We make robot wrist equipment and sell it through dealers to car plants and foundries. They are asking for an automatic pneumatic tool changer for the heaviest robots; this request covers the robot half.

1. Build 120 a year. It is a premium product: reliability comes before cost.
2. It carries tools of 1,500 kg in any attitude, with 13,500 N m of bending, 10,000 N m of torque or 96.4 kN of straight pull.
3. The wrist has sixteen M16 threads at 20 degree pitch on a 200 mm circle, a 12 mm dowel hole in the middle of the gap (300 degrees), and a 160 H7 recess 5 mm deep.
4. Existing tool halves are 60 mm deep with a 150 mm bore. Six hardened 12 mm cross dowels lie 82 mm from the axis and 9.7 mm beyond the coupling face, every 60 degrees from 30. Two 20 H7 bushes lie at radius 137, at 10 and 170 degrees.
5. Outline within 400 by 350 mm, coupling face within 70 mm of the wrist, mass within 22 kg with screws.
6. Air is 5 to 7 bar through two G1/4 ports. Lock or release in half a second.
7. Draw in a fully loaded tool from 1 mm away.
8. If air fails, hold the tool; it may sink 0.5 mm.
9. Repeat within 0.01 degrees either way in rotation.
10. Give separate 24 V "coupled" and "uncoupled" signals through six contacts at 5 mm pitch. Never report "coupled" without a tool.
11. Three existing side modules need flats with four M6 threads on 94 by 45 mm and two 5 mm dowels 74 mm apart. Three wider ones hang on a 12 mm ledge, 18 mm behind the coupling face, by M6 threads 20 and 60 mm either side of its middle and 5 mm dowels at 10 and 70 mm.
12. Last two million couplings in oil mist and dust, with regreasing.
13. Our shop mills, turns, grinds and cuts sheet. Suppliers cast, forge, mould, heat-treat, wind springs and plate.

---

**What the six dowels carry**

The tool half fixes where I can hold the load: six dowels, 82 mm out. A straight pull of 96.4 kN is 16.1 kN on each.

Bending is worse. The wide side modules need pockets in the front face, and these end 125 mm from the axis, so the tool tips about that edge. The dowels then stand 43, 84, 84, 166, 166 and 207 mm from it. The worst one carries 13.5 kN m × 207 / (sum of squares, 113,900 mm²) = 24.5 kN.

Balls are the usual simple latch. Six 20 mm balls, one under each dowel at 16.1 kN, would press at over 7 GPa, and hardened steel dents at about 4 GPa in these contacts. A flat cam, as wide as its slot allows, touches a dowel along a line. I choose six cams, one per dowel, worked by one air piston.

**A cam that locks itself**

Each cam pivots at radius 62.5, 31 mm beyond the coupling face. Its tail points inward. Pulling the tail toward the robot swings the lobe out under the dowel.

The locking flank is an R23.1 arc whose centre lies 2.25 mm off the pivot. The dowel's push passes 2.2 mm from the pivot. Friction at 0.1 resists with an arm of 2.9 mm, so the load cannot turn the cam back. Below a friction of about 0.08 that no longer holds. I therefore put a lip and a shallow hollow ahead of the flank, where the tool hangs 0.33 mm low. When the air returns, the flank runs smoothly out of the hollow and clamps again.

At the seat the push lies about 43 degrees from the face, so 24.5 kN along the axis is 24.5 / 0.68 = 36 kN on the flank. Over 19.85 mm of width that is about 3.7 GPa. That is less than a tenth under the limit, so it isn't yet shown to hold. The cams are O1 tool steel, hardened, with bore, sides and flank ground.

**Bore and stroke**

Lifting 1,500 kg up the cam's ramp from 1 mm away needs about 6.6 kN at the piston, by my estimate with greased flanks. A 100 mm bore with a 30 mm rod gives only 4.3 kN at 6 bar. A 125 mm bore gives 11,565 mm² × 0.6 = 6.9 kN. Six springs add about 0.6 kN there and the seals take about 0.26, which leaves 7.3 kN.

The springs push toward lock: 750 N when released, 410 N when locked. That exceeds the seal drag, so the piston stays back without air. They are shot-peened to last.

The stroke is 20 mm for 48 degrees of cam, a lever of about 24 mm. Each cam gets 6.9 kN / 6 × 24 mm = 28 N m before friction. I estimate 20 kN of clamping, more than the tool's 14.7 kN weight; greater loads rest on the self-locking flanks.

Between rod and tails sits a driver. A hardened cap presses the tails to lock, a hardened ring lifts them to release, and a slotted guide keeps both in line with the cams. It floats 0.25 mm each way on the rod, so the six cams share the force more evenly. At the locked end, 1.7 mm of lost motion lets the ring knock the cams free. A washer and circlip carry the locking pull. The circlip groove's loaded flank runs out in a round R0.5 relief, because it is loaded in every cycle.

**Steel in the middle, aluminium around it**

I estimate around 500 MPa at the blend where the latch boss meets its flange. That is above the yield of 7075 (about 420 MPa in plate this thick), so an all-aluminium body fails. An all-steel one fails on mass: the aluminium outer parts, about 8 kg, would come to over 22 kg alone.

So a 34CrNiMo6 hub holds pivots and cylinder, and a 7075-T6 plate holds everything else. The hub is rough-turned from bar, hardened to a yield of 800 MPa, finish-turned, slotted and drilled, then peened at the R3 blend before nickel plating. Its 227 mm flange lies under the sixteen M16 heads, so the mounting screws clamp hub and plate together to the wrist.

At 120 a year no mould or die pays, so nearly all the rest is turned or milled from solid too; only the springs are coiled and the wire cover is laser cut. The plate is milled from both faces and on its three short sides. These carry the smaller modules; the long sides have the 12 mm ledges. A separate turned rear boss forms the 160 mm pilot and closes the sensor space.

Torque goes through two case-hardened guide pins, 270 mm apart: 10,000 N m / 0.27 m = 37 kN each. Each shank is pressed 36 mm deep into the plate, which brings the peak pressure at the seat's mouth to about 240 MPa, under 60 % of yield. One pin is round. The other is relieved toward it, to allow for bush spacing. I keep its lands wide for the load, so it gives only about 0.02 mm each way, and the bushes must be accurately spaced. The buyer has still to give their tolerance; a wider one needs narrower lands.

**Air and signals**

The ports lie 24 mm apart, so their 21 mm spot faces stay separate. The 8 mm drillings splay by 5 degrees to miss a mounting screw. One feeds the cylinder floor; the other rises through the hub to the rod side. At 50 mm/s the piston draws 0.58 litres a second through the 5 mm risers, about 29 m/s, which is easy.

Two bought M5 inductive sensors watch a steel target on the tail rod. A long target would read "coupled" with the piston at its end stop and no tool. A 2 mm rim covers the second sensor only from 15.7 to 17.7 mm, and the cams seat on a tool at about 16.5.

The sensor channel leaves 1.5 mm of plate under the cylinder. Across its 14 mm width, 7 bar gives 0.7 × 14² / (2 × 1.5²) = 30 MPa, which is safe. Six cores run to spring probes in an acetal block. Every channel is open to the back, so the harness is tested on the bench and laid in whole.

**Assembly and service**

Springs and piston unit enter the hub from behind. The driver goes on from the front, with washer and circlip. Each cam slides in from outside, and its pin follows, held by two set screws. The hub is then screwed to the plate, and target, harness, cover and rear boss close the back. Guide pins, which are pressed in, and the wrist dowel come last. The relieved pin can't turn in its seat to find its 3 mm clocking dowel, so its notch is 3.5 mm wide and lets it stand up to 1.9 degrees off. A worn cam comes out sideways from the boss after its set screws are loosened and its pin is pushed out. An M6 thread in the rod's end lets a fitter pull the latch open without air.

**Check against the brief**

- Wrist, ports and module patterns: met, with sixteen holes on 200 mm, a pilot 4 mm high in the 5 mm recess, G1/4 ports, and module holes at 94 by 45, 74, 20, 60, 10 and 70 mm.
- Tool half: not shown. The pins stand 52 mm out in 60, and the 148 mm boss enters the 150 mm bore, but its R3 blend is 154 mm wide at the coupling face. The buyer must confirm a 2 mm chamfer on the bore, or the blend must be sunk into the flange.
- Pull of 96.4 kN: met at a friction of 0.1, with about 3.0 of 4 GPa on the flank. Above the clamping force the faces open slightly.
- Bending: to be tested. With the tool's weight pulling along the axis as well, the flank is at its limit of about 4 GPa, so a flatter flank or a wider cam has to be worked out before release. At the hub's blend, 42CrMo4 bar this thick may yield at 500 MPa and would leave only the peening as margin. A hanging tool needs more, so the hub is 34CrNiMo6, hardened after rough turning to 800 MPa yield, or 1.6 times the stress.
- Torque: met as a steady load, 240 MPa at the seat, or about 290 with the tool's weight across the pins. The tightest press fit adds up to 80, which is still under the yield of 420.
- Size: met, 358 by 310 mm within 400 by 350, with 60 mm of the allowed 70 from wrist to coupling face.
- Mass: met, between 19 and 20 kg with the screws, under 22.
- Half a second: 20 mm at 50 mm/s is 0.4 s; to be tested.
- Drawing in from 1 mm: met by estimate with greased flanks, a centred load and a booster. The plant's air alone would miss it at 5 bar, where about 6.1 kN is left for 6.6, and dry flanks or a load far off the axis would fail at 6 bar too. So a booster comes in the box, with a 2-litre tank at 9 bar and a regulator that feeds the valve at 7 bar, for 8.1 + 0.6 - 0.26 = 8.4 kN. A stroke takes 0.23 litres and lowers the tank by about 0.9 bar. Off-axis loads have to be tested with it. Full bending is missed even then: the dowels' distances from the edge add up to 750 mm, so it pulls on them with 13.5 kN m × 750 / 113,900 = 89 kN, six times the weight. A sprung stand must carry such a tool's weight until it is locked. Its spring force and travel have still to be worked out for each tool, the buyer has yet to accept it, and the manual must forbid coupling such a tool without it.
- Air failure: 0.33 mm of sink by design; to be tested.
- Rotation: 19.98 mm pins in the largest H7 bushes allow 0.041 / 270 rad, or 0.009 degrees each way. The limit leaves each pin 0.006 mm for grinding and wear, so its tolerance has still to be set. With as much play in their seats the pins could slip to 0.017 degrees, so the shanks are ground to 20 p6 and pressed in. The loosest pair grips by only 0.001 mm, and the aluminium seat outgrows its steel pin by that much in about 4 degrees of warming, so a tighter fit must be chosen and tested warm.
- Signals: missed in one case. Without a tool the piston still crosses the "coupled" window, for about 0.06 s, so the robot's controller must wait longer than that. A slow piston outlasts any wait, so a tool-present sensor in the coupling face must switch the couple sensor's supply. Its place has still to be worked out: it needs a spot where every existing tool half has solid metal, and a way through hub and plate for its wires. The buyer must name that metal, as aluminium cuts an inductive sensor's range to under half. Switching points are to be tested.
- Two million couplings: to be tested. The cam slots are open to dirt, so life depends on regreasing. Fatigue at the hub's blend and in the guide pins' seats must be calculated first.
- Cost: not costed.

**A latch not yet fit to hang 1,500 kg on**

The model that follows has no tool-present sensor yet. That sensor, the bending test and the open points above hold up its release; the booster and the sprung stand are outside it and must be ready by the first delivery.

design.py (build123d, millimetres) builds the pieces and their assembly, and ends with product, the parts list, where each made piece names the folder of its shop programs. Its other words: bodies: what moves as one, the first standing still; joins: how the copies of a body hold; joints: a tree, each at 0 in the pose drawn; holds_by: the pair that keeps a setting, or hand, or load; flexible: thin and springy; stops: copies that meet at the end of a range; followers: pushed along until they touch; springs: their two ends; cables: drawn only; order: each copy with the way it comes from, and how far; show: about six seconds of the product at work; stands: false if it is held, hung or bolted down; mounted: what a wall, door or bench holds; hosted: borne by the machine named in part_of; pushed: stays until it is moved on; part_of: the larger machine; carries: the load of its use; yearly: how many are made in a year; spec: the ratings, loads, sizes and flows of such a product; drives: what moves each axis; tools: tool points with their payload; tolerances: datums, sizes and fits that matter, by piece. Part 1 of 2:

FILE: design.py
"""Pieces are placed in the wrist frame: z is the wrist axis and points to the tool, z = 0 is the coupling face.
Angles are seen from the tool. Sides 1, 3 and 5 are the short ones; side 1 is at the bottom."""
import math

from build123d import *


# Metric threads: pitch (the fine one for M12), clearance hole. Every screw inside the product goes in with medium thread locker.
PITCH = {3: 0.5, 4: 0.7, 5: 0.8, 6: 1, 8: 1.25, 12: 1.25, 16: 2}
CLEARANCE = {3: 3.4, 5: 5.5, 6: 6.6, 8: 9, 16: 17.5}
LEAD = 0.5  # lead-in chamfer of seats and spigots
SEAL_LEAD = 1.5  # length of the 30 degree lead-in that a seal passes
SEAL_RISE = SEAL_LEAD * math.tan(math.radians(30))

# Plate
PLATE_T = 60
SHORT_R, LONG_R = 165, 145  # from the axis to the short and the long sides
SIDE_1, SIDE_3, SIDE_5 = SHORT_SIDES = (270, 150, 30)
LONG_SIDES = (90, 210, 330)
POCKET_L, POCKET_CORNER = 182, 10
FRONT_POCKET_R = 125
REAR_POCKET_R = 120
HOLLOW_R, HOLLOW_OFFSET, HOLLOW_L, HOLLOW_W, HOLLOW_DEPTH, HOLLOW_CORNER = 126, 41, 36, 30, 30, 8.5  # two behind each short side
PIN_HOLLOW_DEPTH = 14  # the two that lie behind the guide pins
LEDGE_DEPTH, LEDGE_T = 18, 12
LEDGE_HOLE_R = 136.5
LEDGE_SCREWS, LEDGE_DOWELS = (-60, -20, 20, 60), (-70, -10, 10, 70)
SIDE_SCREWS = [(t, -h) for t in (-47, 47) for h in (7, 52)]  # along the side, height
SIDE_DOWELS = [(-37, -7), (37, -7)]
MODULE_SCREW, MODULE_THREAD, MODULE_DOWEL, MODULE_DOWEL_DEPTH = 6, 12, 5, 8
LABEL_R, LABEL_L, LABEL_W, LABEL_DEPTH = 135, 53, 15, 0.5
INDEX_DEPTH = 0.4  # engraved vee that points to side 1
HUB_INDEX, PLATE_INDEX = (80, 88), (113, 130)  # from and to, as radii

BOLT_R, BOLT_M, BOLT_L = 100, 16, 65
BOLT_ANGLES = [-30 + 20 * k for k in range(16)]
BOLT_CBORE_D, BOLT_CBORE_DEPTH = 25.5, 16.5
PILOT_D, PILOT_H, PILOT_PLAY = 160, 4, 0.02  # 160 h6, in a 160 H7 seat of the plate and in the wrist's 160 H7 recess
WRIST_DOWEL_D, WRIST_DOWEL_DEPTH, WRIST_DOWEL_L, WRIST_DOWEL_ANGLE = 12, 12, 24, 300  # 12 h6 in P7; the wrist shuts it in
PILOT_BAND = [-0.006, 0.02]  # h6 on the pilot as drawn; its lower limit is opened by 0.001 for the lathe
WRIST_DOWEL_BAND = [-0.009, 0.009]  # P7 on the hole as drawn
KNOCK_OUT_D = 5

# Hub
FLANGE_D, FLANGE_GAP = 227, 0.5
FLANGE_T = 22
BOSS_D, BOSS_TIP_D, BOSS_H, BOSS_TAPER, BOSS_FILLET = 148, 144, 47, 10, 3  # the tool hangs on the blend at the boss's root, which is shot-peened before the nickel; the rough-turned hub is first hardened to a yield of 800 MPa
CAVITY_D, CAVITY_FLOOR, CAVITY_FILLET = 102, 6, 1.5
SLOT_W = 20
HUB_SCREW_R, HUB_SCREW_ANGLES = 90, (80, 100, 200, 220, 320, 340)
HUB_SCREW_M, HUB_SCREW_L, HUB_SCREW_THREAD, HUB_CBORE_D, HUB_CBORE_DEPTH = 6, 30, 17, 10.5, 6.5
HUB_DOWEL_D, HUB_DOWEL_L, HUB_DOWEL_DEPTH, HUB_DOWEL_ANGLES = 6, 20, 11, (0, 180)
DOWEL_GRIP, DOWEL_SLIP = 0.02, 0.02  # reamed P7 in the plate, F7 in the hub
JACK_R, JACK_M, JACK_ANGLES = 105, 8, (80, 200, 320)
BLANKS = ((89, 138), (89, 142.5), (90, 160))  # radius and angle of three blanked holes; whether the tool-present sensor can use one has still to be worked out
BLANK_M, BLANK_L, BLANK_THREAD = 4, 6, 8

# Cylinder
BORE_D, STROKE = 125, 20
CYLINDER_FRONT = -3
PISTON_T, PISTON_WEB, TAIL_HEAD_T = 13, 7, 4
CYLINDER_FLOOR = CYLINDER_FRONT - PISTON_T - STROKE - 0.5
STOP_D, STOP_TOP = 30, CYLINDER_FRONT - PISTON_WEB - TAIL_HEAD_T - STROKE  # the boss in the plate that ends the locking stroke
SPIGOT_D, SPIGOT_PLAY, SPIGOT_END = 138, 0.1, CYLINDER_FLOOR + 0.5
RELIEF_D, RELIEF_W = 126, 3  # run-out of the bore, where the couple air comes in; shallow, because the boss's root stands on the wall behind it
PISTON_D, PISTON_PAD_D, PISTON_RELIEF = 124.6, 96, 0.5  # the wide pad lands on the hub, so that the piston does not bend there
PISTON_RECESS_D, PISTON_ROOT = 34, 2
WEAR_RING_W, WEAR_RING_T, WEAR_GROOVE_W, WEAR_RING_AT = 4, 1.5, 4.15, -4
# Six shot-peened springs push toward lock with 750 N at first and 410 N when locked; the seals drag about 260 N.
SPRING_D, SPRING_WIRE, SPRING_COILS, SPRING_FREE = 28, 2.2, 4, 53
SPRING_R, SPRING_ANGLES = 38, [60 * k for k in range(6)]
SPRING_POCKET_D, SPRING_POCKET_ROOT = 29, 1
SPRING_IN_HUB, SPRING_IN_PISTON = 7, 10
SPRING_L = SPRING_IN_HUB + SPRING_IN_PISTON

# O-rings (bore, cord) and their grooves (floor diameter, width, height of the middle); the two large sliding ones are squeezed 12 %, for low drag
PISTON_SEAL, PISTON_GROOVE = (119.5, 3), (119.7, 4, -9.5)
SPIGOT_SEAL, SPIGOT_GROOVE = (133, 3), (133.3, 4, -29)
ROD_SEAL, ROD_GROOVE = (29.5, 2.5), (34.3, 3.4, 1.5)
TAIL_SEAL, TAIL_GROOVE = (13.5, 2), (17.2, 2.7, -36.9)
NECK_SEAL, NECK_GROOVE = (10.5, 2), (10.8, 2.65, -3.8)
CROSSING_SEAL, CROSSING_SEAT_D, CROSSING_SEAT_DEPTH = (6, 2), 10, 1.5

# Air: two G1/4 ports to ISO 228 in side 1
COUPLE_PORT, UNCOUPLE_PORT, PORT_H = 12, -12, -48  # along the side, height
PORT_D, PORT_PITCH, PORT_CORE, PORT_THREAD, PORT_DEPTH = 13.157, 1.337, 11.8, 12, 17
PORT_FACE_D, PORT_FACE_DEPTH = 21, 0.5  # spot face to ISO 1179-1, which takes a bonded seal
PASSAGE_D, PASSAGE_SPLAY = 8, 5  # splayed to miss a mounting screw
COUPLE_PASSAGE_L, UNCOUPLE_PASSAGE_L = 76, 92
RISER_D, CROSSING_R, CROSSING_ANGLE, FEED_D, FEED_H = 5, 78, 283, 5.5, -6.2
UNCOUPLE_RISER_L = 88  # along the passage
PLUG_D, PLUG_PITCH, PLUG_L, PLUG_THREAD = 8, 1, 8, 12  # a taper plug, set with sealant

# Driver: two hardened rings with a slotted guide between them, floating on the rod
DRIVER_D, DRIVER_BACK, FLOAT = 90, 26.5, 0.25
RING_T, RING_RIM = 6, 3
GUIDE_T, GUIDE_FLOOR_T, GUIDE_SLOT_W, GUIDE_SLOT_R, GUIDE_SLOT_CORNER = 13.5, 2.5, 20.8, 28, 3.2  # a clamped spacer that the cap centres; it carries no cam load
CAP_D, CAP_T, CAP_RIM_T, CAP_BOSS_D, CAP_PLAY = 80, 13, 4.3, 58, 0.06
CAP_LAND_AT, CAP_LAND_R = 34.5, 6  # six straight, rounded lands under the rim, each of which presses a tail along a line
CAP_RECESS_D, CAP_RECESS_DEPTH = 37, 8
CAP_ROOT, CAP_GAP = 0.8, 0.3  # the cap's inside radii, and the gap between its rim and the guide
DRIVER_SCREW_R, DRIVER_SCREW_START, DRIVER_SCREW_M, DRIVER_SCREW_L, DRIVER_SINK_D = 25, 15, 5, 16, 11.4
GUIDE_BACK = DRIVER_BACK + RING_T
CAP_BACK = GUIDE_BACK + GUIDE_FLOOR_T
WASHER_D, WASHER_T, WASHER_PLAY, END_PLAY = 36, 3, 0.1, 0.15
WASHER_BACK = CAP_BACK + CAP_T - CAP_RECESS_DEPTH + END_PLAY

# Rod and tail rod, measured from the face that the tail rod clamps the piston against
ROD_END_D, ROD_END_HOLE_M, ROD_END_THREAD = 20, 6, 12  # a screw in this hole pulls the rod out when there is no air
DRIVER_BORE = ROD_END_D + 2 * FLOAT
ROD_D, ROD_PLAY, TAIL_D, TAIL_PLAY = 30, 0.1, 14, 0.2
ROD_FLATS, ROD_FLATS_AT, ROD_FLATS_W = 17, 31, 9  # for the spanner that holds the rod
NECK_D, NECK_PLAY, NECK_TOP, NECK_SEAT_DEPTH = 14, 0.03, 3, 4  # centres piston and tail rod on the rod
STUD_M, STUD_RELIEF_D, STUD_RELIEF_W, STUD_TOP, STUD_THREAD, TAIL_HEAD_AF = 12, 10.2, 2, 19, 22, 22  # tightened to 45 N m
ROD_SHOULDER, ROD_TOP = DRIVER_BACK - CYLINDER_FRONT, 50
CIRCLIP_T, CIRCLIP_GROOVE_D, CIRCLIP_GROOVE_W, CIRCLIP_ANGLE = 1.2, 19, 1.3, 10  # DIN 471 20 x 1.2
CIRCLIP_BACK = WASHER_BACK + WASHER_T
CIRCLIP_RELIEF_R = 0.5  # the groove's outer flank carries the locking force in every cycle, so it runs out in a round relief below the ring's seat
CIRCLIP_RELIEF_AT = CIRCLIP_BACK - CYLINDER_FRONT + CIRCLIP_GROOVE_W - CIRCLIP_RELIEF_R
TAIL_END, TAIL_THREAD = -35.7, 10

# Cams, about the pivot: x outward, y toward the tool
CAM_ANGLES = [30 + 60 * k for k in range(6)]
PIVOT_R, PIVOT_H, PIVOT_D, PIVOT_L, PIVOT_PLAY = 62.5, 31, 12, 50, 0.01  # 12 g5 in H7, so that the hub carries the pin and the set screws only keep it
SET_SCREW_M, SET_SCREW_L, SET_SCREW_OFFSET = 4, 10, 19.5
PIVOT_FLAT, PIVOT_FLAT_L = 5, 7.6  # the far set screw goes in first: only the flat passes under it, and the flat's shoulder stops on it
PIVOT_SLOT_W, PIVOT_SLOT_DEPTH = 1.6, 2  # a blade in this slot turns and pushes the pin
PIVOT_MOUTH_D, PIVOT_MOUTH_AT, DRILL_POINT = 13, 28, 140  # lead-in on the side that the pin enters from
CAM_W, CAM_BORE, CAM_SWING = 19.85, 12.02, 48.4
CAM_OUTER, CAM_HEEL, CAM_TOE, CAM_HEEL_R, CAM_RIDGE_R = 10.5, 14.8, -19.4, 3, 8
TAIL_TOP, TAIL_TOP_TILT = 17.1, 10  # the face that the cap presses: distance from the pivot, slope
TAIL_L, TAIL_NOSE_R, TAIL_UNDER_TILT = 26.5, 2.2, 32  # from 32 degrees on the ring lifts the nose, with the longest lever
CAM_BACK, CAM_NECK_R, CAM_EDGE_R = -12, 6, 1.5
# The lobe reaches under a 12 mm latch dowel of the tool half, 82 from the axis and 9.7 from the coupling face.
# From 16 degrees its ramp draws the tool in from 1 mm away (1,500 kg at 6 bar, greased), and at 30 the lip passes the dowel with 0.17 to spare.
# The flank seats at 39 degrees, or 41 with play and give, and has 0.5 of axial take-up left at 39. It is ground after hardening.
RAMP_R, LIP_R = 23, 2
FLANK_R, FLANK_OFFSET = 23.1, 2.25  # an eccentric arc that greased friction (an arm of 2.9) still locks
FLANK_FOOT, FLANK_TIP = 284, 250  # angles about its centre
# If the cam backs off without air, the tool sinks 0.33 into a hollow behind the lip. The flank runs smoothly out of it, so the air clamps the tool again.
LOBE_HOLLOW_R, LOBE_HOLLOW_WRAP = 6.5, 15

# Guide pins
GUIDE_PIN_R, DIAMOND_ANGLE, ROUND_ANGLE = 137, 10, 170
PIN_D, PIN_BASE_H, PIN_BODY_D, PIN_BODY_H, PIN_TIP_D, PIN_H, PIN_TIP_R = 20, 7, 19.5, 21, 12, 52, 1.5
DIAMOND_FLAT, DIAMOND_ANGLES, DIAMOND_ROOT = 8.5, (30, 150, 210, 330), 1
PIN_SHANK_L, PIN_PLAY, PIN_GRIP, PIN_LEAD = 36, 0.02, 0.028, 1.5  # the shank is ground to 20 p6, pressed into a 20 H7 seat and stands on its floor
PIN_SCREW_M, PIN_SCREW_L, PIN_THREAD = 8, 20, 12
KEY_D, KEY_L, KEY_OFFSET, KEY_NOTCH_W, KEY_NOTCH_END, KEY_NOTCH_DEPTH = 3, 16, 7.5, 3.5, 7.3, 6.5  # a dowel in the seat's floor clocks the diamond; the notch is wide, because a pressed pin cannot turn to find it

# Rear boss and lock sensing
PILOT_SEAT = -56
PILOT_T = PLATE_T + PILOT_SEAT + PILOT_H
PILOT_SCREW_R, PILOT_SCREW_ANGLES, PILOT_CBORE_D, PILOT_CBORE_DEPTH = 72, (90, 210, 330), 6.5, 2.5
PILOT_POCKET_FROM, PILOT_POCKET_TO, PILOT_POCKET_W, PILOT_POCKET_DEPTH, PILOT_POCKET_CORNER = -15, 72, 38, 7, 9
SMALL_M, SMALL_L, SMALL_THREAD, SMALL_SINK_D = 3, 12, 8, 6.9
TARGET_D, TARGET_T, TARGET_NECK_D, TARGET_RIM_T = 22, 3.8, 13, 2
TARGET_SCREW_M, TARGET_SCREW_L, TARGET_SINK_D = 5, 12, 11.4  # the countersunk head centres the target
TARGET_FRONT = CYLINDER_FRONT + TAIL_END
WELL_D, WELL_FLOOR = 26, -39.5
# The target's narrow rim covers the uncouple sensor over the first 1.7 mm of the stroke, while the cams clear the dowels.
# It covers the couple sensor only from 15.7 to 17.7 mm, where the flanks clamp a tool; a sensor switches about 0.5 outside these figures.
# A piston that stalls short of that gives no "coupled". With no tool or worn flanks it runs past to its stop at 20, but gives "coupled" on the way for about 0.06 s, or longer if it is slow; the tool-present sensor must prevent that.
SENSOR_ANGLE, SENSOR_HEIGHTS, SENSOR_GAP = 140, (-42.2, -58.2), 0.6  # uncouple sensor, couple sensor; set to a gauge and locked in the holder on the bench
SENSOR_D, SENSOR_PITCH, SENSOR_L, SENSOR_PLUG_D, SENSOR_PLUG_L, SENSOR_PLUG_GRIP = 5, 0.5, 30, 6.5, 18, 4
CHANNEL_W, CHANNEL_START, CHANNEL_END, CHANNEL_FLOOR = 14, 17.5, 69, -38
HOLDER_R, HOLDER_T, HOLDER_L, HOLDER_BAR_T, HOLDER_STEM, HOLDER_PLAY, HOLDER_SCREW_OFFSET = 17, 9, 34, 6.5, 17.7, 0.3, 12

# Wiring, measured toward side 3 and along it: channel, wire way, wire room and contact notch are open to the back, so the harness drops in whole
CONTACT_H, CONTACT_FRONT, CONTACT_L, CONTACT_T, CONTACT_CORNER, CONTACT_PLAY = -47, -38, 58, 9, 5.5, 0.3  # two round corners let the block in one way only
CONTACT_SINK, CONTACT_SCREW_OFFSET, CONTACT_CBORE_D, CONTACT_CBORE_DEPTH = 4, 24.5, 6, 3.5  # the probes lie below the side
CONTACT_SEAT = SHORT_R - CONTACT_SINK - CONTACT_T
WIRE_WAY_W, WIRE_WAY_OFFSET, WIRE_WAY_START, WIRE_WAY_FLOOR, WIRE_D = 7, -17, 68, -50, 1
WIRE_ROOM_START, WIRE_ROOM_W, WIRE_ROOM_FLOOR = 128, 41, -42
COVER_T, COVER_START, COVER_W, COVER_STRIP_W, COVER_CORNER, COVER_PLAY = 1.5, 114, 46, 12, 5.5, 0.3
COVER_SCREWS, COVER_SCREW_L = ((121, -5), (121, 15)), 8
PROBE_M, PROBE_THREAD, PROBE_AF, PROBE_HEAD, PROBE_TIP, PROBE_TAIL = 3, 8, 3.5, 1.5, 3.5, 5
PROBE_PLACES = [5 * (k - 2.5) for k in range(6)]

UP, DOWN = (Align.CENTER, Align.CENTER, Align.MIN), (Align.CENTER, Align.CENTER, Align.MAX)
FLIP = Rot(180, 0, 0)


def polar(r, angle):
    return r * math.cos(math.radians(angle)), r * math.sin(math.radians(angle))


def circle_of(r, angles, z=0):
    return [Pos(*polar(r, a), z) for a in angles]


def side(angle, r):
    """A plane square to the radius at this angle: x runs along it, y is the height, z points outward."""
    return Plane((*polar(r, angle), 0), x_dir=(*polar(1, angle + 90), 0), z_dir=(*polar(1, angle), 0)).location


def passage(offset):
    """The floor of the air port at this offset along side 1, with -z down its splayed passage."""
    return side(SIDE_1, SHORT_R - PORT_DEPTH) * Pos(offset, PORT_H) * Rot(0, -math.copysign(PASSAGE_SPLAY, offset), 0)


def uncouple_riser():
    spot = (passage(UNCOUPLE_PORT) * Pos(0, 0, -UNCOUPLE_RISER_L)).position
    return spot.X, spot.Y


def hollows():
    """The side, the offset along it and the depth of each hollow in the back."""
    behind_pins = ((SIDE_5, -HOLLOW_OFFSET), (SIDE_3, HOLLOW_OFFSET))
    return [(a, t, PIN_HOLLOW_DEPTH if (a, t) in behind_pins else HOLLOW_DEPTH) for a in SHORT_SIDES for t in (-HOLLOW_OFFSET, HOLLOW_OFFSET)]


def key_place():
    """The floor of the hollow behind the diamond pin, under its upper land."""
    return Pos(*polar(GUIDE_PIN_R, DIAMOND_ANGLE), PIN_HOLLOW_DEPTH - PLATE_T) * Pos(0, KEY_OFFSET)


def pivot_mouth(angle):
    """The lead-in of this cam's pivot hole, with z toward the side that the pin comes from; opposite cams share that side."""
    return Pos(*polar(PIVOT_R, angle)) * side(angle % 180 + 90, PIVOT_MOUTH_AT) * Pos(0, PIVOT_H)


def cover_corners(start, end, inset=0):
    """The wire cover's flag, from start to end toward side 3, with the radii of its corners."""
    edge, inner, step = COVER_W / 2 - inset, COVER_STRIP_W - COVER_W / 2 - inset, COVER_START + inset
    return [(start, -edge, 0), (end, -edge, 0), (end, edge, 0), (step, edge, COVER_CORNER - inset), (step, inner, COVER_CORNER + inset), (start, inner, 0)]


def flat_section(corners):
    with BuildSketch() as section:
        Polygon(*[c[:2] for c in corners], align=None)
        for x, y, radius in (c for c in corners if c[2]):
            fillet(section.vertices().sort_by_distance((x, y))[0], radius)
    return section.sketch


def contact_section(inset=0):
    """The contact block's outline about its row of probes: round toward the tool, square at the wrist face."""
    half, front, back = CONTACT_L / 2 - inset, CONTACT_FRONT - CONTACT_H - inset, -PLATE_T - CONTACT_H + inset
    return [(-half, back, 0), (half, back, 0), (half, front, CONTACT_CORNER), (-half, front, CONTACT_CORNER)]


def half_section(*corners):
    """The half section of a turned piece, from corners (diameter, z) or (diameter, z, radius)."""
    with BuildSketch(Plane.XZ) as section:
        Polygon(*[(c[0] / 2, c[1]) for c in corners], align=None)
        for d, z, radius in (c for c in corners if len(c) == 3):
            fillet(section.vertices().sort_by_distance((d / 2, z))[0], radius)
    return section.sketch


def groove(d, floor_d, width, middle):
    """The four corners of a groove in diameter d, toward -z."""
    return [(d, middle + width / 2), (floor_d, middle + width / 2), (floor_d, middle - width / 2), (d, middle - width / 2)]


def hole(d, depth, lead=0):
    Cylinder(d / 2, depth, align=DOWN, mode=Mode.SUBTRACT)
    if lead:
        Cone(d / 2, d / 2 + lead, lead, align=DOWN, mode=Mode.SUBTRACT)


def tapped(m, depth):
    hole(m, depth)
    hole(core(m), depth + 3 * PITCH[m])


def reamed(d, depth, lead=0):
    hole(d, depth, lead)
    hole(before_reaming(d), depth + 1)


def core(m):
    return round(m - PITCH[m] + 0.01, 1)


def before_reaming(d):
    return round(d - (0.2 if d < 13 else 0.5), 1)


def make_plate():
    half_short = (2 * LONG_R - SHORT_R) / math.sqrt(3)
    with BuildPart() as plate:
        with BuildSketch():
            Polygon(*[Vector(SHORT_R, t).rotate(Axis.Z, a) for a in sorted(SHORT_SIDES) for t in (-half_short, half_short)], align=None)
        extrude(amount=-PLATE_T)

        # module ledges on the long sides
        for r, top, depth in ((FRONT_POCKET_R, 0, LEDGE_DEPTH), (REAR_POCKET_R, -LEDGE_DEPTH - LEDGE_T, PLATE_T - LEDGE_DEPTH - LEDGE_T)):
            with BuildSketch(Plane.XY.offset(top)):
                with PolarLocations(LONG_R, 3, LONG_SIDES[0]):
                    RectangleRounded(2 * (LONG_R - r), POCKET_L, POCKET_CORNER)
            extrude(amount=-depth, mode=Mode.SUBTRACT)
        for places, d in ((LEDGE_SCREWS, MODULE_SCREW), (LEDGE_DOWELS, MODULE_DOWEL)):
            with Locations([Rot(Z=a) * Pos(LEDGE_HOLE_R, t, -LEDGE_DEPTH) for a in LONG_SIDES for t in places]):
                hole(d, LEDGE_T)

        # module holes in the short sides
        with Locations([side(a, SHORT_R) * Pos(*p) for a in SHORT_SIDES for p in SIDE_SCREWS]):
            tapped(MODULE_SCREW, MODULE_THREAD)
        with Locations([side(a, SHORT_R) * Pos(*p) for a in SHORT_SIDES for p in SIDE_DOWELS]):
            reamed(MODULE_DOWEL, MODULE_DOWEL_DEPTH)

        # hub seat, cylinder floor, tail rod bore, target well and pilot seat
        seat_d = FLANGE_D + 2 * FLANGE_GAP
        revolve(half_section(
            (0, 0), (seat_d, 0), (seat_d, -FLANGE_T), (SPIGOT_D + 2 * SEAL_RISE, -FLANGE_T), (SPIGOT_D, -FLANGE_T - SEAL_LEAD),
            (SPIGOT_D, CYLINDER_FLOOR), (STOP_D, CYLINDER_FLOOR), (STOP_D, STOP_TOP), (TAIL_D + 2 * LEAD, STOP_TOP), (TAIL_D, STOP_TOP - LEAD),
            *groove(TAIL_D, *TAIL_GROOVE), (TAIL_D, WELL_FLOOR), (WELL_D, WELL_FLOOR), (WELL_D, PILOT_SEAT),
            (PILOT_D, PILOT_SEAT), (PILOT_D, -PLATE_T + LEAD), (PILOT_D + 2 * LEAD, -PLATE_T), (0, -PLATE_T)), Axis.Z, mode=Mode.SUBTRACT)
        with Locations(circle_of(BOLT_R, BOLT_ANGLES)):
            hole(CLEARANCE[BOLT_M], PLATE_T)
        with Locations(circle_of(HUB_SCREW_R, HUB_SCREW_ANGLES, -FLANGE_T)):
            tapped(HUB_SCREW_M, HUB_SCREW_THREAD)
        with Locations(circle_of(HUB_SCREW_R, HUB_DOWEL_ANGLES, -FLANGE_T)):
            reamed(HUB_DOWEL_D - DOWEL_GRIP, HUB_DOWEL_DEPTH, LEAD)
        with Locations(Pos(*polar(BOLT_R, WRIST_DOWEL_ANGLE), -PLATE_T) * FLIP):
            reamed(WRIST_DOWEL_D - DOWEL_GRIP, WRIST_DOWEL_DEPTH, LEAD)
            hole(KNOCK_OUT_D, PLATE_T)

        # hollows in the back; the guide pins are screwed from two of them
        for angle, t, depth in hollows():
            with BuildSketch(Rot(Z=angle) * Pos(HOLLOW_R, t, -PLATE_T)):
                RectangleRounded(HOLLOW_L, HOLLOW_W, HOLLOW_CORNER)
            extrude(amount=depth, mode=Mode.SUBTRACT)
        with Locations(circle_of(GUIDE_PIN_R, (DIAMOND_ANGLE, ROUND_ANGLE))):
            reamed(PIN_D, PIN_SHANK_L - 1, LEAD)
            hole(CLEARANCE[PIN_SCREW_M], PLATE_T)
        with Locations(key_place() * FLIP):
            hole(KEY_D - DOWEL_GRIP, KEY_L, LEAD / 2)

        # air: the couple port feeds the rod side through the hub, the uncouple port opens into the cylinder floor
        for offset, length in ((COUPLE_PORT, COUPLE_PASSAGE_L), (UNCOUPLE_PORT, UNCOUPLE_PASSAGE_L)):
            with Locations(side(SIDE_1, SHORT_R) * Pos(offset, PORT_H)):
                hole(PORT_FACE_D, PORT_FACE_DEPTH)
                hole(PORT_D, PORT_FACE_DEPTH + PORT_THREAD)
                hole(PORT_CORE, PORT_DEPTH)
            with Locations(passage(offset) * Pos(0, 0, 1)):
                hole(PASSAGE_D, length + 1)
        with Locations(circle_of(CROSSING_R, [CROSSING_ANGLE], -FLANGE_T)):
            hole(CROSSING_SEAT_D, CROSSING_SEAT_DEPTH)
            hole(RISER_D, -FLANGE_T - PORT_H)
        with Locations((*uncouple_riser(), CYLINDER_FLOOR)):
            hole(RISER_D, CYLINDER_FLOOR - PORT_H)

        # sensor channel under the rear boss
        with BuildSketch(Plane.XY.offset(CHANNEL_FLOOR)):
            SlotCenterPoint(polar((CHANNEL_START + CHANNEL_END) / 2, SENSOR_ANGLE), polar(CHANNEL_END, SENSOR_ANGLE), CHANNEL_W)
        extrude(amount=PILOT_SEAT - CHANNEL_FLOOR, mode=Mode.SUBTRACT)
        with Locations([place * FLIP for place in circle_of(PILOT_SCREW_R, PILOT_SCREW_ANGLES, PILOT_SEAT) + holder_screws(PILOT_SEAT) + cover_screws(PILOT_SEAT)]):
            tapped(SMALL_M, SMALL_THREAD)

        # the cover's recess, the wire way and the wire room under it, and the contact notch in side 3
        extrude(Rot(Z=SIDE_3) * Pos(0, 0, -PLATE_T) * flat_section(cover_corners(WIRE_WAY_START, SHORT_R)), amount=PLATE_T + PILOT_SEAT, mode=Mode.SUBTRACT)
        with BuildSketch(Rot(Z=SIDE_3) * Pos(0, WIRE_WAY_OFFSET, WIRE_WAY_FLOOR)):
            SlotCenterPoint(((WIRE_WAY_START + CONTACT_SEAT) / 2, 0), (WIRE_WAY_START, 0), WIRE_WAY_W)
        extrude(amount=PILOT_SEAT - WIRE_WAY_FLOOR, mode=Mode.SUBTRACT)
        with BuildSketch(Rot(Z=SIDE_3) * Pos(WIRE_ROOM_START, 0, WIRE_ROOM_FLOOR)):
            RectangleRounded(SHORT_R - WIRE_ROOM_START, WIRE_ROOM_W, COVER_CORNER, align=(Align.MIN, Align.CENTER))
        extrude(amount=PILOT_SEAT - WIRE_ROOM_FLOOR, mode=Mode.SUBTRACT)
        seat = side(SIDE_3, CONTACT_SEAT) * Pos(0, CONTACT_H)
        extrude(seat * flat_section(contact_section()), amount=SHORT_R - CONTACT_SEAT, mode=Mode.SUBTRACT)
        with Locations([seat * Pos(t, 0) for t in (-CONTACT_SCREW_OFFSET, CONTACT_SCREW_OFFSET)]):
            tapped(SMALL_M, SMALL_THREAD)

        # label recess and index line
        with BuildSketch():
            with Locations(polar(LABEL_R, SIDE_5)):
                SlotOverall(LABEL_L, LABEL_W, rotation=SIDE_5 + 90)
        extrude(amount=-LABEL_DEPTH, mode=Mode.SUBTRACT)
        add(index_line(*PLATE_INDEX), mode=Mode.SUBTRACT)
    return plate.part


def holder_screws(z):
    return [Rot(Z=SENSOR_ANGLE) * Pos(HOLDER_R + HOLDER_T / 2, t, z) for t in (-HOLDER_SCREW_OFFSET, HOLDER_SCREW_OFFSET)]


def cover_screws(z):
    return [Rot(Z=SIDE_3) * Pos(*place, z) for place in COVER_SCREWS]


def set_screws(z):
    return [Rot(Z=a) * Pos(PIVOT_R, t, z) for a in CAM_ANGLES for t in (-SET_SCREW_OFFSET, SET_SCREW_OFFSET)]


def index_line(start, end):
    with BuildPart() as line:
        with BuildSketch(side(SIDE_1, start)):
            Polygon((-INDEX_DEPTH, 0), (0, -INDEX_DEPTH), (INDEX_DEPTH, 0), align=None)
        extrude(amount=end - start)
    return line.part


def spring_pocket(depth):
    with BuildPart() as pocket:
        revolve(half_section((0, 0), (SPRING_POCKET_D + 2 * LEAD, 0), (SPRING_POCKET_D, -LEAD), (SPRING_POCKET_D, -depth, SPRING_POCKET_ROOT), (0, -depth)), Axis.Z)
    return pocket.part


def make_hub():
    spigot_d = SPIGOT_D - SPIGOT_PLAY
    with BuildPart() as hub:
        revolve(half_section(
            (CAVITY_D, CAVITY_FLOOR, CAVITY_FILLET), (CAVITY_D, BOSS_H - LEAD), (CAVITY_D + 2 * LEAD, BOSS_H),
            (BOSS_TIP_D, BOSS_H), (BOSS_D, BOSS_H - BOSS_TAPER), (BOSS_D, 0, BOSS_FILLET),
            (FLANGE_D - 2 * LEAD, 0), (FLANGE_D, -LEAD), (FLANGE_D, -FLANGE_T + LEAD), (FLANGE_D - 2 * LEAD, -FLANGE_T),
            (spigot_d, -FLANGE_T), *groove(spigot_d, *SPIGOT_GROOVE), (spigot_d, SPIGOT_END + SEAL_LEAD), (spigot_d - 2 * SEAL_RISE, SPIGOT_END),
            (BORE_D + 2 * SEAL_RISE, SPIGOT_END), (BORE_D, SPIGOT_END + SEAL_LEAD), (BORE_D, CYLINDER_FRONT - RELIEF_W),
            (RELIEF_D, CYLINDER_FRONT - RELIEF_W), (RELIEF_D, CYLINDER_FRONT),
            (ROD_D + 2 * LEAD, CYLINDER_FRONT), (ROD_D, CYLINDER_FRONT + LEAD), *groove(ROD_D, *ROD_GROOVE)[::-1], (ROD_D, CAVITY_FLOOR)), Axis.Z)
        pocket = spring_pocket(SPRING_IN_HUB)
        with Locations([place * FLIP for place in circle_of(SPRING_R, SPRING_ANGLES, CYLINDER_FRONT)]):
            add(pocket, mode=Mode.SUBTRACT)

        # cam slots, pivot holes and set screws
        with BuildSketch(Plane.XY.offset(CAVITY_FLOOR)):
            with PolarLocations(PIVOT_R, len(CAM_ANGLES), CAM_ANGLES[0]):
                Rectangle(BOSS_D - CAVITY_D, SLOT_W)
        extrude(amount=BOSS_H, mode=Mode.SUBTRACT)
        with Locations([Rot(Z=a) * Pos(PIVOT_R, 0, PIVOT_H) * Rot(90, 0, 0) for a in CAM_ANGLES]):
            Cylinder(PIVOT_D / 2, BOSS_D, mode=Mode.SUBTRACT)
        with Locations([pivot_mouth(a) for a in CAM_ANGLES]):
            Cylinder(PIVOT_MOUTH_D / 2, BOSS_D / 2, align=UP, mode=Mode.SUBTRACT)
            Cone(0, PIVOT_MOUTH_D / 2, PIVOT_MOUTH_D / 2 / math.tan(math.radians(DRILL_POINT / 2)), align=DOWN, mode=Mode.SUBTRACT)
        with Locations(set_screws(BOSS_H)):
            hole(SET_SCREW_M, BOSS_H - PIVOT_H)

        # flange
        with Locations(circle_of(BOLT_R, BOLT_ANGLES)):
            hole(BOLT_CBORE_D, BOLT_CBORE_DEPTH)
            hole(CLEARANCE[BOLT_M], FLANGE_T)
        with Locations(circle_of(HUB_SCREW_R, HUB_SCREW_ANGLES)):
            hole(HUB_CBORE_D, HUB_CBORE_DEPTH)
            hole(CLEARANCE[HUB_SCREW_M], FLANGE_T)
        with Locations([place * FLIP for place in circle_of(HUB_SCREW_R, HUB_DOWEL_ANGLES, -FLANGE_T)]):
            hole(HUB_DOWEL_D + DOWEL_SLIP, FLANGE_T, LEAD)
        with Locations(circle_of(JACK_R, JACK_ANGLES)):
            hole(JACK_M, FLANGE_T)
        with Locations(polar(BOLT_R, WRIST_DOWEL_ANGLE)):
            hole(KNOCK_OUT_D, FLANGE_T)
        with Locations([polar(*place) for place in BLANKS]):
            tapped(BLANK_M, BLANK_THREAD)
        add(index_line(*HUB_INDEX), mode=Mode.SUBTRACT)

        # couple air: up from the plate, then inward to the run-out of the bore
        with Locations(Pos(*polar(CROSSING_R, CROSSING_ANGLE), -FLANGE_T) * FLIP):
            hole(RISER_D, FLANGE_T + FEED_H)
        with Locations(side(CROSSING_ANGLE, FLANGE_D / 2) * Pos(0, FEED_H)):
            hole(PLUG_D, PLUG_THREAD)
            hole(PLUG_D - PLUG_PITCH, PLUG_THREAD + 2 * PLUG_PITCH)
            hole(FEED_D, (FLANGE_D - BORE_D) / 2 + 1)
    return hub.part


def cam_outline():
    top, under = math.radians(TAIL_TOP_TILT), math.radians(TAIL_UNDER_TILT)
    across, along = Vector(-math.sin(top), math.cos(top)), Vector(-math.cos(top), -math.sin(top))
    nose = across * (TAIL_TOP - TAIL_NOSE_R) + along * TAIL_L
    nose_top = nose + across * TAIL_NOSE_R
    nose_under = nose + Vector(-math.sin(under), -math.cos(under)) * TAIL_NOSE_R
    neck = (CAM_BACK, nose_under.Y - (CAM_BACK - nose_under.X) * math.tan(under))
    ridge, heel, toe = (0, TAIL_TOP / math.cos(top)), (CAM_OUTER, CAM_HEEL), (CAM_OUTER, CAM_TOE)
    centre = Vector(-FLANK_OFFSET, 0)
    foot, tip = (centre + Vector(polar(FLANK_R, a)) for a in (FLANK_FOOT, FLANK_TIP))
    lip = centre + Vector(polar(FLANK_R + LOBE_HOLLOW_R, FLANK_FOOT)) - Vector(polar(LOBE_HOLLOW_R, FLANK_FOOT - LOBE_HOLLOW_WRAP))
    with BuildSketch() as outline:
        with BuildLine():
            Polyline(nose_top, ridge, heel, toe)
            RadiusArc(toe, lip, RAMP_R)
            RadiusArc(lip, foot, -LOBE_HOLLOW_R)
            RadiusArc(foot, tip, FLANK_R)
            Polyline(tip, neck, nose_under)
            RadiusArc(nose_under, nose_top, TAIL_NOSE_R)
        make_face()
        for corner, radius in ((ridge, CAM_RIDGE_R), (heel, CAM_HEEL_R), (neck, CAM_NECK_R), (toe, CAM_EDGE_R), (lip, LIP_R), (tip, CAM_EDGE_R)):
            fillet(outline.vertices().sort_by_distance(corner)[0], radius)
    return outline.sketch


def make_cam():
    with BuildPart() as cam:
        extrude(cam_outline(), amount=CAM_W / 2, both=True)
        with Locations(Pos(0, 0, CAM_W / 2), Pos(0, 0, -CAM_W / 2) * FLIP):
            hole(CAM_BORE, CAM_W, LEAD)
    return cam.part


def make_pivot_pin():
    with BuildPart() as pin:
        Cylinder((PIVOT_D - PIVOT_PLAY) / 2, PIVOT_L)
        chamfer(pin.edges().filter_by(GeomType.CIRCLE), LEAD)
        with Locations([(0, PIVOT_FLAT, way * PIVOT_L / 2) for way in (-1, 1)]):  # a flat for each set screw
            Box(PIVOT_D, PIVOT_D, 2 * PIVOT_FLAT_L, align=(Align.CENTER, Align.MIN, Align.CENTER), mode=Mode.SUBTRACT)
        with Locations([(0, 0, way * PIVOT_L / 2) for way in (-1, 1)]):
            Box(PIVOT_D, PIVOT_SLOT_W, 2 * PIVOT_SLOT_DEPTH, mode=Mode.SUBTRACT)
    return pin.part


def make_rod():
    d, clip = ROD_D - ROD_PLAY, CIRCLIP_BACK - CYLINDER_FRONT + CIRCLIP_GROOVE_W / 2
    with BuildPart() as rod:
        revolve(half_section(
            (0, ROD_TOP), (ROD_END_D - LEAD, ROD_TOP), (ROD_END_D, ROD_TOP - LEAD / 2), *groove(ROD_END_D, CIRCLIP_GROOVE_D, CIRCLIP_GROOVE_W, clip),
            (ROD_END_D, ROD_SHOULDER), (d - 2 * SEAL_RISE, ROD_SHOULDER), (d, ROD_SHOULDER - SEAL_LEAD), (d, LEAD), (d - 2 * LEAD, 0), (0, 0)), Axis.Z)
        with Locations((0, 0, CIRCLIP_RELIEF_AT)):
            Torus(CIRCLIP_GROOVE_D / 2, CIRCLIP_RELIEF_R, mode=Mode.SUBTRACT)
        with Locations((0, 0, ROD_TOP)):
            tapped(ROD_END_HOLE_M, ROD_END_THREAD)
        with Locations(FLIP):
            hole(NECK_D, NECK_SEAT_DEPTH, LEAD)
            tapped(STUD_M, STUD_THREAD)
        with Locations([Rot(Z=a) * Pos(ROD_FLATS / 2, 0, ROD_FLATS_AT) for a in (0, 180)]):
            Box(ROD_END_D, ROD_END_D, ROD_FLATS_W, align=(Align.MIN, Align.CENTER, Align.MIN), mode=Mode.SUBTRACT)
    return rod.part


def make_tail_rod():
    d, neck_d, relief_top, head_back = TAIL_D - TAIL_PLAY, NECK_D - NECK_PLAY, NECK_TOP + STUD_RELIEF_W, -PISTON_WEB - TAIL_HEAD_T
    with BuildPart() as tail:
        revolve(half_section(
            (0, STUD_TOP), (STUD_M - 2, STUD_TOP), (STUD_M, STUD_TOP - 1), (STUD_M, relief_top), (STUD_RELIEF_D, relief_top), (STUD_RELIEF_D, NECK_TOP),
            (neck_d - 2 * LEAD, NECK_TOP), (neck_d, NECK_TOP - LEAD), *groove(neck_d, *NECK_GROOVE), (neck_d, -PISTON_WEB), (d, head_back),
            (d, TAIL_END + LEAD), (d - 2 * LEAD, TAIL_END), (0, TAIL_END)), Axis.Z)
        extrude(hexagon(TAIL_HEAD_AF, head_back), amount=TAIL_HEAD_T)
        with Locations(Pos(0, 0, TAIL_END) * FLIP):
            tapped(TARGET_SCREW_M, TAIL_THREAD)
    return tail.part


def make_piston():
    with BuildPart() as piston:
        revolve(half_section(
            (NECK_D + 2 * LEAD, 0), (PISTON_PAD_D, 0), (PISTON_PAD_D, -PISTON_RELIEF), (PISTON_D - 2 * LEAD, -PISTON_RELIEF), (PISTON_D, -PISTON_RELIEF - LEAD),
            *groove(PISTON_D, BORE_D - 2 * WEAR_RING_T, WEAR_GROOVE_W, WEAR_RING_AT), *groove(PISTON_D, *PISTON_GROOVE),
            (PISTON_D, -PISTON_T + LEAD), (PISTON_D - 2 * LEAD, -PISTON_T), (PISTON_RECESS_D, -PISTON_T), (PISTON_RECESS_D, -PISTON_WEB, PISTON_ROOT),
            (NECK_D + 2 * SEAL_RISE, -PISTON_WEB), (NECK_D, SEAL_LEAD - PISTON_WEB), (NECK_D, -LEAD)), Axis.Z)
        pocket = spring_pocket(SPRING_IN_PISTON)
        with Locations(circle_of(SPRING_R, SPRING_ANGLES)):
            add(pocket, mode=Mode.SUBTRACT)
    return piston.part


def make_lock_spring():
    with BuildPart() as spring:
        Cylinder(SPRING_D / 2, SPRING_L, align=UP)
        Cylinder(SPRING_D / 2 - SPRING_WIRE, SPRING_L, align=UP, mode=Mode.SUBTRACT)
    return spring.part


def driver_screws(z):
    return circle_of(DRIVER_SCREW_R, [DRIVER_SCREW_START + 60 * k for k in range(6)], z)


def make_driver_ring():
    with BuildPart() as ring:
        revolve(half_section(
            (DRIVER_BORE, RING_T), (DRIVER_D, RING_T, RING_RIM), (DRIVER_D, LEAD), (DRIVER_D - 2 * LEAD, 0), (DRIVER_BORE + 2 * LEAD, 0), (DRIVER_BORE, LEAD)), Axis.Z)
        with Locations([place * FLIP for place in driver_screws(0)]):
            hole(CLEARANCE[DRIVER_SCREW_M], RING_T, (DRIVER_SINK_D - CLEARANCE[DRIVER_SCREW_M]) / 2)
    return ring.part


def make_driver_guide():
    step_d, step = CAP_D + 2 * CAP_GAP, GUIDE_FLOOR_T + CAP_T - CAP_RIM_T - CAP_GAP
    with BuildPart() as guide:
        revolve(half_section(
            (DRIVER_BORE, 0), (DRIVER_D, 0), (DRIVER_D, GUIDE_T), (step_d, GUIDE_T), (step_d, step), (CAP_BOSS_D + 2 * LEAD, step), (CAP_BOSS_D, step - LEAD),
            (CAP_BOSS_D, GUIDE_FLOOR_T), (DRIVER_BORE, GUIDE_FLOOR_T)), Axis.Z)
        with BuildSketch():  # the cams' tails run in these slots
            with PolarLocations(DRIVER_D / 2, len(CAM_ANGLES), CAM_ANGLES[0]):
                RectangleRounded(DRIVER_D - 2 * GUIDE_SLOT_R, GUIDE_SLOT_W, GUIDE_SLOT_CORNER)
        extrude(amount=GUIDE_T, mode=Mode.SUBTRACT)
        with Locations(driver_screws(GUIDE_FLOOR_T)):
            hole(CLEARANCE[DRIVER_SCREW_M], GUIDE_FLOOR_T)
    return guide.part


def make_driver_cap():
    boss_d, under, floor = CAP_BOSS_D - CAP_PLAY, CAP_T - CAP_RIM_T, CAP_T - CAP_RECESS_DEPTH
    with BuildPart() as cap:
        revolve(half_section(
            (DRIVER_BORE, 0), (boss_d - 2 * LEAD, 0), (boss_d, LEAD), (boss_d, under, CAP_ROOT), (CAP_D, under),
            (CAP_D, CAP_T - LEAD), (CAP_D - 2 * LEAD, CAP_T), (CAP_RECESS_D + 2 * LEAD, CAP_T), (CAP_RECESS_D, CAP_T - LEAD),
            (CAP_RECESS_D, floor, CAP_ROOT), (DRIVER_BORE, floor)), Axis.Z)
        with BuildSketch(*[Plane(Rot(Z=a) * Pos(CAP_LAND_AT, 0, under) * Rot(90, 0, 0)) for a in CAM_ANGLES]):
            Rectangle(CAP_LAND_R, CAP_LAND_R, align=Align.MIN)
            Circle(CAP_LAND_R, align=(Align.CENTER, Align.MIN), mode=Mode.SUBTRACT)
        extrude(amount=CAP_D / 2, both=True, mode=Mode.SUBTRACT)
        with Locations(driver_screws(CAP_T)):
            hole(DRIVER_SCREW_M, CAP_T)
    return cap.part


def make_thrust_washer():
    bore = ROD_END_D + WASHER_PLAY
    with BuildPart() as washer:
        revolve(half_section((bore, WASHER_T), (WASHER_D, WASHER_T), (WASHER_D, LEAD), (WASHER_D - 2 * LEAD, 0), (bore + 2 * LEAD, 0), (bore, LEAD)), Axis.Z)
    return washer.part


def make_round_pin():
    d, shank_d = PIN_D - PIN_PLAY, PIN_D + PIN_GRIP
    with BuildPart() as pin:
        revolve(half_section(
            (0, PIN_H), (PIN_TIP_D, PIN_H, PIN_TIP_R), (PIN_BODY_D, PIN_BODY_H), (PIN_BODY_D, PIN_BASE_H + LEAD), (d, PIN_BASE_H),
            (d, -LEAD / 2), (shank_d, -LEAD), (shank_d, -PIN_SHANK_L + PIN_LEAD), (shank_d - 2 * PIN_LEAD, -PIN_SHANK_L), (0, -PIN_SHANK_L)), Axis.Z)
        with Locations(Pos(0, 0, -PIN_SHANK_L) * FLIP):
            tapped(PIN_SCREW_M, PIN_THREAD)
    return pin.part


def make_diamond_pin():
    with BuildPart() as pin:
        add(make_round_pin())
        with BuildSketch(*[Plane(Rot(Z=a) * Pos(DIAMOND_FLAT, 0, 0) * Rot(90, 0, 0)) for a in DIAMOND_ANGLES]):  # relieved toward the round pin
            RectangleRounded(PIN_D, PIN_H, DIAMOND_ROOT, align=Align.MIN)
        extrude(amount=PIN_D / 2, both=True, mode=Mode.SUBTRACT)
        with BuildSketch(Plane.XY.offset(-PIN_SHANK_L)):  # the notch that finds the dowel
            SlotCenterPoint((0, PIN_D / 2), (0, KEY_NOTCH_END), KEY_NOTCH_W)
        extrude(amount=KEY_NOTCH_DEPTH, mode=Mode.SUBTRACT)
    return pin.part


def make_rear_boss():
    d = PILOT_D - PILOT_PLAY
    with BuildPart() as boss:
        Cylinder(d / 2, PILOT_T, align=DOWN)
        chamfer(boss.edges().filter_by(GeomType.CIRCLE), LEAD)
        with BuildSketch():  # room for the target, the holder and the couple sensor
            with Locations(polar((PILOT_POCKET_FROM + PILOT_POCKET_TO) / 2, SENSOR_ANGLE)):
                RectangleRounded(PILOT_POCKET_TO - PILOT_POCKET_FROM, PILOT_POCKET_W, PILOT_POCKET_CORNER, rotation=SENSOR_ANGLE)
        extrude(amount=-PILOT_POCKET_DEPTH, mode=Mode.SUBTRACT)
        with Locations([place * FLIP for place in circle_of(PILOT_SCREW_R, PILOT_SCREW_ANGLES, -PILOT_T)]):
            hole(PILOT_CBORE_D, PILOT_CBORE_DEPTH)
            hole(CLEARANCE[SMALL_M], PILOT_T)
    return boss.part


def make_sensor_target():
    with BuildPart() as target:
        Cylinder(TARGET_NECK_D / 2, TARGET_T, align=DOWN)
        with Locations((0, 0, -TARGET_T)):
            Cylinder(TARGET_D / 2, TARGET_RIM_T, align=UP)
        with Locations(Pos(0, 0, -TARGET_T) * FLIP):
            hole(CLEARANCE[TARGET_SCREW_M], TARGET_T, (TARGET_SINK_D - CLEARANCE[TARGET_SCREW_M]) / 2)
    return target.part


def make_sensor_holder():
    """A tee whose stem stands in the sensor channel: x runs along the bar, y is the height, z is the sensors' axis."""
    with BuildPart() as holder:
        with BuildSketch():
            Rectangle(HOLDER_L, HOLDER_BAR_T, align=(Align.CENTER, Align.MAX))
            Rectangle(CHANNEL_W - HOLDER_PLAY, HOLDER_STEM, align=(Align.CENTER, Align.MIN))
        extrude(amount=HOLDER_T)
        with Locations([(0, h - PILOT_SEAT, HOLDER_T) for h in SENSOR_HEIGHTS]):
            hole(SENSOR_D, HOLDER_T)
        with Locations([Pos(t, -HOLDER_BAR_T, HOLDER_T / 2) * Rot(90, 0, 0) for t in (-HOLDER_SCREW_OFFSET, HOLDER_SCREW_OFFSET)]):
            hole(CLEARANCE[SMALL_M], HOLDER_BAR_T, (SMALL_SINK_D - CLEARANCE[SMALL_M]) / 2)
    return holder.part


def make_contact_block():
    with BuildPart() as block:
        extrude(flat_section(contact_section(CONTACT_PLAY / 2)), amount=-CONTACT_T)
        with Locations([(t, 0) for t in PROBE_PLACES]):
            hole(PROBE_M, CONTACT_T)
        with Locations((-CONTACT_SCREW_OFFSET, 0), (CONTACT_SCREW_OFFSET, 0)):
            hole(CONTACT_CBORE_D, CONTACT_CBORE_DEPTH)
            hole(CLEARANCE[SMALL_M], CONTACT_T)
    return block.part


def make_wire_cover():
    with BuildPart() as cover:
        with BuildSketch():
            add(flat_section(cover_corners(WIRE_WAY_START, CONTACT_SEAT - COVER_PLAY, COVER_PLAY)))
            Circle(PILOT_D / 2 + COVER_PLAY, mode=Mode.SUBTRACT)
            with Locations(*COVER_SCREWS):
                Circle(CLEARANCE[SMALL_M] / 2, mode=Mode.SUBTRACT)
        extrude(amount=COVER_T)
    return cover.part


# Bought parts
CAP_HEAD = {3: (5.5, 2.5), 6: (10, 5), 8: (13, 6), 16: (24, 14)}  # ISO 4762: head, key
BUTTON_HEAD = {3: (5.7, 1.65, 2)}  # ISO 7380: head, height, key
SUNK_HEAD = {3: (6.72, 2), 5: (11.2, 3)}  # ISO 10642: head, key
SENSOR_NUT_AF, SENSOR_NUT_T = 7, 2.5

def hexagon(across_flats, z=0):
    with BuildSketch(Plane.XY.offset(z)) as flats:
        RegularPolygon(across_flats / 2, 6, major_radius=False)
    return flats.sketch


def screw_tip(m, length):
    edge = min(0.6, 0.12 * m)
    return [(m, -length + edge), (m - 2 * edge, -length), (0, -length)]


def make_cap_screw(m, length):
    head, key = CAP_HEAD[m]
    with BuildPart() as screw:
        revolve(half_section((0, m), (head - 0.18 * m, m), (head, 0.9 * m), (head, 0), (m, 0), *screw_tip(m, length)), Axis.Z)
        extrude(hexagon(key, m), amount=-0.55 * m, mode=Mode.SUBTRACT)
    return screw.part


def make_button_screw(m, length):
    head, high, key = BUTTON_HEAD[m]
    with BuildPart() as screw:
        revolve(half_section((0, high), (0.7 * head, high, 0.5 * high), (head, 0.15 * high), (head, 0), (m, 0), *screw_tip(m, length)), Axis.Z)
        extrude(hexagon(key, high), amount=-0.6 * high, mode=Mode.SUBTRACT)
    return screw.part


def make_sunk_screw(m, length):
    head, key = SUNK_HEAD[m]
    with BuildPart() as screw:
        revolve(half_section((0, 0), (head, 0), (m, (m - head) / 2), *screw_tip(m, length)), Axis.Z)
        extrude(hexagon(key), amount=-0.4 * m, mode=Mode.SUBTRACT)
    return screw.part


def make_set_screw(m, length):
    with BuildPart() as screw:
        revolve(half_section((0, 0), (m, 0), *screw_tip(m, length)), Axis.Z)
        extrude(hexagon(m / 2), amount=-0.6 * m, mode=Mode.SUBTRACT)
    return screw.part


def make_drilling_plug():
    with BuildPart() as plug:
        Cylinder(PLUG_D / 2, PLUG_L, align=DOWN)
        chamfer(plug.edges().filter_by(GeomType.CIRCLE), 0.6 * PLUG_PITCH)
        extrude(hexagon(PLUG_D / 2), amount=-PLUG_L / 2, mode=Mode.SUBTRACT)
    return plug.part


def make_dowel(d, length):
    with BuildPart() as dowel:
        revolve(half_section((0, 0), (0.9 * d, 0), (d, 0.2 * d), (d, length, 0.08 * d), (0, length)), Axis.Z)
    return dowel.part


def make_ring(bore, outside, thickness):
    with BuildPart() as ring:
        Cylinder(outside / 2, thickness, align=UP)
        Cylinder(bore / 2, thickness, align=UP, mode=Mode.SUBTRACT)
    return ring.part


def make_o_ring(bore, cord):
    with BuildPart() as ring:
        Torus((bore + cord) / 2, cord / 2)
    return ring.part


def make_circlip():
    inner, back, lug, gap, eye = CIRCLIP_GROOVE_D / 2, 2.6, 4, 3.6, 2
    across = (gap + lug) / 2
    with BuildPart() as ring:
        with BuildSketch() as flat:
            with Locations((0, 0.2 * back)):
                Circle(inner + 0.8 * back)  # the ring thins toward its lugs
            with Locations((-across, -0.6 * inner), (across, -0.6 * inner)):
                Rectangle(lug, inner + lug, align=(Align.CENTER, Align.MAX))
            Circle(inner + lug, mode=Mode.INTERSECT)
            Circle(inner, mode=Mode.SUBTRACT)
            Rectangle(gap, inner + 2 * lug, align=(Align.CENTER, Align.MAX), mode=Mode.SUBTRACT)
            fillet(flat.vertices(), 0.15 * back)
            down = math.sqrt((inner + lug - eye) ** 2 - across**2)
            with Locations((-across, -down), (across, -down)):
                Circle(eye / 2, mode=Mode.SUBTRACT)
        extrude(amount=CIRCLIP_T)
    return ring.part


def make_sensor():
    with BuildPart() as sensor:
        Cylinder(SENSOR_D / 2, SENSOR_L, align=UP)
        chamfer(sensor.edges().filter_by(GeomType.CIRCLE), 0.3)
        with Locations((0, 0, SENSOR_L)):  # keyed three-pin socket
            hole(3.4, 3)
            with Locations((0, 1.5, 0)):
                Box(0.8, 0.8, 3, align=DOWN)
    return sensor.part


def make_sensor_plug():
    with BuildPart() as plug:
        revolve(half_section(
            (SENSOR_D, 0), (SENSOR_PLUG_D, 0), (SENSOR_PLUG_D, 13), (4, SENSOR_PLUG_L), (0, SENSOR_PLUG_L), (0, SENSOR_PLUG_GRIP), (SENSOR_D, SENSOR_PLUG_GRIP)), Axis.Z)
    return plug.part


def make_sensor_nut():
    with BuildPart() as nut:
        extrude(hexagon(SENSOR_NUT_AF), amount=SENSOR_NUT_T)
        Cylinder(SENSOR_D / 2, SENSOR_NUT_T, align=UP, mode=Mode.SUBTRACT)
    return nut.part


def make_probe():
    with BuildPart() as probe:
        revolve(half_section(
            (0, PROBE_TIP), (1.5, PROBE_TIP, 0.6), (1.5, 0), (PROBE_M, 0), (PROBE_M, -PROBE_THREAD), (1.4, -PROBE_THREAD),
            (1.4, -CONTACT_T - PROBE_TAIL), (0, -CONTACT_T - PROBE_TAIL)), Axis.Z)
        extrude(hexagon(PROBE_AF), amount=PROBE_HEAD)
    return probe.part


WRIST = Location((0, 0, SHORT_R), (90, 0, 0))
SENSOR_FACE = TARGET_D / 2 + SENSOR_GAP
SENSOR_PLUG_R = SENSOR_FACE + SENSOR_L - SENSOR_PLUG_GRIP


def on_axis(z):
    return WRIST * Pos(0, 0, z)


def pivot(angle):
    """The middle of a cam's pivot: x outward, y toward the tool."""
    return WRIST * Rot(Z=angle) * Pos(PIVOT_R, 0, PIVOT_H) * Rot(90, 0, 0)


def on_springs(z):
    return [WRIST * place for place in circle_of(SPRING_R, SPRING_ANGLES, CYLINDER_FRONT + z)]


def on_sensors(r):
    return [WRIST * side(SENSOR_ANGLE, r) * Pos(0, h) for h in SENSOR_HEIGHTS]


def on_contacts(t=0, out=0, up=0):
    return WRIST * side(SIDE_3, SHORT_R - CONTACT_SINK) * Pos(t, CONTACT_H + up, out)


if __name__ == "__main__":
    cam, pivot_pin, probe = make_cam(), make_pivot_pin(), make_probe()
    sensor, sensor_nut, sensor_plug = make_sensor(), make_sensor_nut(), make_sensor_plug()
    mounting_screw, hub_screw = make_cap_screw(BOLT_M, BOLT_L), make_cap_screw(HUB_SCREW_M, HUB_SCREW_L)
    pin_screw, contact_screw = make_cap_screw(PIN_SCREW_M, PIN_SCREW_L), make_cap_screw(SMALL_M, SMALL_L)
    driver_screw, holder_screw = make_sunk_screw(DRIVER_SCREW_M, DRIVER_SCREW_L), make_sunk_screw(SMALL_M, SMALL_L)
    set_screw, blanking_screw = make_set_screw(SET_SCREW_M, SET_SCREW_L), make_set_screw(BLANK_M, BLANK_L)
    boss_screw, hub_dowel = make_button_screw(SMALL_M, SMALL_L), make_dowel(HUB_DOWEL_D, HUB_DOWEL_L)
    lock_spring, cover_screw = make_lock_spring(), make_button_screw(SMALL_M, COVER_SCREW_L)
    assembly = Compound(children=[
        WRIST * make_plate(),  # Plate-1
        WRIST * make_hub(),  # Hub-1
        *[pivot(a) * cam for a in CAM_ANGLES],  # Cam
        *[pivot(a) * pivot_pin for a in CAM_ANGLES],  # Pivot pin
        *[WRIST * place * set_screw for place in set_screws(PIVOT_H + PIVOT_FLAT + SET_SCREW_L)],  # Pivot set screw
        on_axis(CYLINDER_FRONT) * make_rod(),  # Rod-1
        on_axis(CYLINDER_FRONT) * make_tail_rod(),  # Tail rod-1
        on_axis(CYLINDER_FRONT) * make_piston(),  # Piston-1
        *[place * lock_spring for place in on_springs(-SPRING_IN_PISTON)],  # Lock spring
        on_axis(DRIVER_BACK) * make_driver_ring(),  # Driver ring-1
        on_axis(GUIDE_BACK) * make_driver_guide(),  # Driver guide-1
        on_axis(CAP_BACK) * make_driver_cap(),  # Driver cap-1
